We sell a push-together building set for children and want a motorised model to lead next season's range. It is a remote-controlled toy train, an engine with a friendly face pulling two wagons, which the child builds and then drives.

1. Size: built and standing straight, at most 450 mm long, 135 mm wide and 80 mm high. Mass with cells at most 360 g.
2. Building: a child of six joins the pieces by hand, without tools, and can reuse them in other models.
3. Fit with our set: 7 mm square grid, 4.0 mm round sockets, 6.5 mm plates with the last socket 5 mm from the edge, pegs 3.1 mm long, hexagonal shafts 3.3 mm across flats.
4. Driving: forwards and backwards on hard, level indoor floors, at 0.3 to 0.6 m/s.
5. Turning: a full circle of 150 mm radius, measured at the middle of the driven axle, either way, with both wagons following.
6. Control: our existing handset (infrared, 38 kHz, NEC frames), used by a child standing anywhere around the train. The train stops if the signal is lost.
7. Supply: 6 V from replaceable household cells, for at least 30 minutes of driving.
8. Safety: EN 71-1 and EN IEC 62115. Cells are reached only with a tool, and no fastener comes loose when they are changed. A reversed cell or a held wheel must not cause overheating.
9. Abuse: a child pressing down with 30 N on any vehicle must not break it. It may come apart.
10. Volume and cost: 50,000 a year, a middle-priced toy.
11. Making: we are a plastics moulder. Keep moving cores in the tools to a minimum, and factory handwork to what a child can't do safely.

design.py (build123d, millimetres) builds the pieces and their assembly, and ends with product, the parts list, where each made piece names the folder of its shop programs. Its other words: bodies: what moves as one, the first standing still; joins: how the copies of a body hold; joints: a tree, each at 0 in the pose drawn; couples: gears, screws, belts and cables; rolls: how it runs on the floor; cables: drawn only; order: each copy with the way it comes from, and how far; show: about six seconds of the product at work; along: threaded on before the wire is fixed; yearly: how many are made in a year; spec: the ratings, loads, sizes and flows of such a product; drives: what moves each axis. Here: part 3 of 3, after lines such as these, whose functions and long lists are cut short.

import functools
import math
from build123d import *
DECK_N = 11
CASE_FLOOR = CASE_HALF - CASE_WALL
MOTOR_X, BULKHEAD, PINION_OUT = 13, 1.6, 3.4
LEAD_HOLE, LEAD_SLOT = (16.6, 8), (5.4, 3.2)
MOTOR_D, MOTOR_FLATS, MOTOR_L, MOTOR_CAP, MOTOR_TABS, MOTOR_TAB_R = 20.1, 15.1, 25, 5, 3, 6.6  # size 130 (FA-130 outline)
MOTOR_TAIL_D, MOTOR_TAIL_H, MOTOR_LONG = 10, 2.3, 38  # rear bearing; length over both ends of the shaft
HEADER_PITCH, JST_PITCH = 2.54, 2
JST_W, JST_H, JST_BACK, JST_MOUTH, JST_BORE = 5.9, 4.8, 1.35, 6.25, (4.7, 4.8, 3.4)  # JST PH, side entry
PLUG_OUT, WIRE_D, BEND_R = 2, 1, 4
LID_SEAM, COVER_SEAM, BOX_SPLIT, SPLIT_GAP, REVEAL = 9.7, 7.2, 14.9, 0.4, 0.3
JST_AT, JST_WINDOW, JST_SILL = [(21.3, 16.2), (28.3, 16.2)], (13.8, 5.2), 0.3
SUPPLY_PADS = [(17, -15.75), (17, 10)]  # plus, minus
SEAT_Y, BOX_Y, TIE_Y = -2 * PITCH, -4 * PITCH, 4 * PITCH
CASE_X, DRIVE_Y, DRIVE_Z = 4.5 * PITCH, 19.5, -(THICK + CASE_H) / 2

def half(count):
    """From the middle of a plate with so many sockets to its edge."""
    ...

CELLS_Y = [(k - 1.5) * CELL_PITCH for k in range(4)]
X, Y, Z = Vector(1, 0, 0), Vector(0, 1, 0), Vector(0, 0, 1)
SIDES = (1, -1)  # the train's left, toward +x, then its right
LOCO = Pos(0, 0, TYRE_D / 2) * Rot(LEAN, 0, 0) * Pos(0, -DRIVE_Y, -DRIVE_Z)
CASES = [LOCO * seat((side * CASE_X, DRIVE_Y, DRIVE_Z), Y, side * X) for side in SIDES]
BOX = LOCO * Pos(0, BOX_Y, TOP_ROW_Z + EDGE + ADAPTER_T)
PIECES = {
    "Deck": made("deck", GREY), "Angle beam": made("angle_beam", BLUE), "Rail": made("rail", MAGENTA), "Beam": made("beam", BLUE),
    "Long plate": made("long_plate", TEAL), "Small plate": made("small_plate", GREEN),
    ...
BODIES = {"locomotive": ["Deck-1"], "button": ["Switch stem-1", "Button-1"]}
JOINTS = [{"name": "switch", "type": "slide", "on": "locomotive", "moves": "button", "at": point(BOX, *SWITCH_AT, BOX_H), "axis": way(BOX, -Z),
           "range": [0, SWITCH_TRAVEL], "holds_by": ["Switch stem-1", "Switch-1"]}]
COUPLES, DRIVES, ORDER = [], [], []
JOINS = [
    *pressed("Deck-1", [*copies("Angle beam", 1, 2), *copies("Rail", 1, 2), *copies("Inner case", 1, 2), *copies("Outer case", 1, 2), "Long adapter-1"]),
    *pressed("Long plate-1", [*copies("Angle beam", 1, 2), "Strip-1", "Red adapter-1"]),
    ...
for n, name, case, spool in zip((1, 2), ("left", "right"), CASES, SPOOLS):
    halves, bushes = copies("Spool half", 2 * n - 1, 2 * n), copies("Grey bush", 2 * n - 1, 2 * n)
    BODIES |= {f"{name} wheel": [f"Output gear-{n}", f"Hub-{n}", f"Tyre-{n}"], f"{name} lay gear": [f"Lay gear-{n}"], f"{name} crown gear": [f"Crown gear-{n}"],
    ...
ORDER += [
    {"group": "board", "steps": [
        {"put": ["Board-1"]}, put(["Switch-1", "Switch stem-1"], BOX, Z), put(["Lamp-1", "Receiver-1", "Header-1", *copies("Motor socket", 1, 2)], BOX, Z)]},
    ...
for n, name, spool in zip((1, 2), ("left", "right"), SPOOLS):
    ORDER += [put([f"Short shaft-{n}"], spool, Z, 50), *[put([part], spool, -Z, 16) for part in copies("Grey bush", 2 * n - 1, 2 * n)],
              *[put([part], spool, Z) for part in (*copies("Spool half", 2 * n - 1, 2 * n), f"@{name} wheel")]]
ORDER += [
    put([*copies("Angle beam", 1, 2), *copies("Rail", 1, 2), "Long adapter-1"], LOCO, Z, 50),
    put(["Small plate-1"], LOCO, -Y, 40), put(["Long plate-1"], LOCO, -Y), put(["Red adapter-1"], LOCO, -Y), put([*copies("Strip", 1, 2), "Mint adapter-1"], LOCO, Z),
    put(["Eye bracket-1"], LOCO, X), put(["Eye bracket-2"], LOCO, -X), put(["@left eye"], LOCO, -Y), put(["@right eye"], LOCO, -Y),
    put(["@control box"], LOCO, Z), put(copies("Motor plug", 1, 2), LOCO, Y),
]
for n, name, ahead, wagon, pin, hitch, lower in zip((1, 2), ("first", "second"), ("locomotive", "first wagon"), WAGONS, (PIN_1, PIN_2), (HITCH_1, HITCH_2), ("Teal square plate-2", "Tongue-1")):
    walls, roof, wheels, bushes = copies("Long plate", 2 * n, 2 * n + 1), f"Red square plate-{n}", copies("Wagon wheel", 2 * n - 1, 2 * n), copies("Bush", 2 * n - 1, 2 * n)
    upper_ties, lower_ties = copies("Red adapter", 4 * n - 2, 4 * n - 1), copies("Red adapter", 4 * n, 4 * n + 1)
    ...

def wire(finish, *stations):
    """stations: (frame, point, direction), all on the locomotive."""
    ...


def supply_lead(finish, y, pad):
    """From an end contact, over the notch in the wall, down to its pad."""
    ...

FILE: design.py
def motor_lead(finish, k, pole):
    """From a terminal along the corner beside the can, out under the deck, up behind it and forward to the plug."""
    case, side, lane = CASES[k], SIDES[k], pole * (WIRE_D + 0.1) / 2
    tab, out, plug = MOTOR_X + MOTOR_L + MOTOR_TABS / 2 - WIRE_D / 2, LEAD_HOLE[0] - WIRE_D - lane, JST_AT[::-1][k]
    corner = side * (LEAD_HOLE[1] + 0.9 + lane * 0.5), -CASE_FLOOR + 1.3 + lane * 0.9
    round_tail = [(case, (tab, y, -(MOTOR_TAIL_D + WIRE_D) / 2 - 0.2), side * Y) for y in (0, corner[0] - side * BEND_R)] if pole < 0 else []
    return wire(finish,
                (case, (tab, side * pole * MOTOR_TAB_R, -1), (0, side * (1 + pole) / 2, -1)), *round_tail,
                (case, (tab - BEND_R, *corner), -X), (case, (out + BEND_R + lane, *corner), -X),
                (case, (out, side * LEAD_HOLE[1], corner[1] - BEND_R - lane), -Z),
                (LOCO, (side * 8, DRIVE_Y + out, DRIVE_Z + LEAD_HOLE[1]), -side * X),
                (LOCO, (side * (2 - lane), half(DECK_N) + 1, DRIVE_Z + LEAD_HOLE[1]), Y),
                (LOCO, (side * (2 - lane), half(DECK_N) + 5, 0), Z),
                (LOCO, (4 + side * (2 - lane), TIE_Y, 14), (0.4, -1, 0.4)),
                (BOX, (plug[0] - side * pole * JST_PITCH / 2, plug[1] + JST_MOUTH + PLUG_OUT, COVER_SEAM + JST_H / 2), -Y))


# Supply: four AAA cells in series, 6 V, 0.55 A at rated load; with both motors stalled they sag and give 1.2 A. Red and black lead from the plus and minus contact to the board.
# VM, 6 V: through the 1.1 A resettable fuse, which is for shorts, and the transistor that the switch turns on; it feeds the DRV8847 motor driver and the regulator.
# The switch cuts both drives.
# 3.3 V, 20 mA: from the regulator; it feeds the controller, the infrared receiver, the lamp and the three-pin header.
# Left motor: bridge B, fuse F2, socket 1, red and black lead. Right motor: bridge A, fuse F3, socket 2, red and black lead.
# A motor takes 0.27 A at rated load and 0.69 A with its wheel held (1 A at the full 6 V). Its resettable fuse holds 0.3 A and trips by 0.6 A, within seconds of a stall.
# Across a small resistor under each bridge the controller reads the motor's current, and stops a motor that takes over 0.3 A for 2 s.
# Commands come from the kit's hand-held remote, which is no part of the train: infrared, 38 kHz, NEC frames, repeated while a key is down.
LEAD_COLOURS = {1: "red rubber", -1: "black rubber"}
CABLES = [*[supply_lead(finish, y, pad) for finish, y, pad in zip(LEAD_COLOURS.values(), (CELLS_Y[0], CELLS_Y[-1]), SUPPLY_PADS)],
          *[motor_lead(finish, k, pole) for k in (0, 1) for pole, finish in LEAD_COLOURS.items()]]

product = {
    "name": "Remote-control building-block train", "yearly": 50000,
    "pieces": PIECES, "bodies": BODIES, "joins": JOINS, "joints": JOINTS, "couples": COUPLES, "drives": DRIVES, "cables": CABLES, "order": ORDER,
    "rolls": {"along": [0, -1, 0], "wheels": [["left wheel", "Tyre-1"], ["right wheel", "Tyre-2"], ["left spool", "Spool half-2"], ["right spool", "Spool half-4"]]},
    "show": [
        {"move": {"switch": 1.3}, "seconds": 0.4},
        {"light": True, "seconds": 0.3},
        {"move": {"roll": 40, "first hitch": 16, "second hitch": -26, "first axle": 104, "second axle": 112}, "seconds": 0.6, "steady": True},
        {"move": {"roll": 110, "first hitch": 29, "second hitch": -27, "first axle": 305, "second axle": 314}, "seconds": 0.9, "steady": True},
        {"move": {"roll": 300, "first hitch": 36, "second hitch": -7, "first axle": 862, "second axle": 864}, "seconds": 2.3, "steady": True},
        {"move": {"roll": 180, "first hitch": 34, "second hitch": -17, "first axle": 510, "second axle": 514}, "seconds": 1.7},
    ],
    "spec": {"grams": 335, "volts": 6},
}
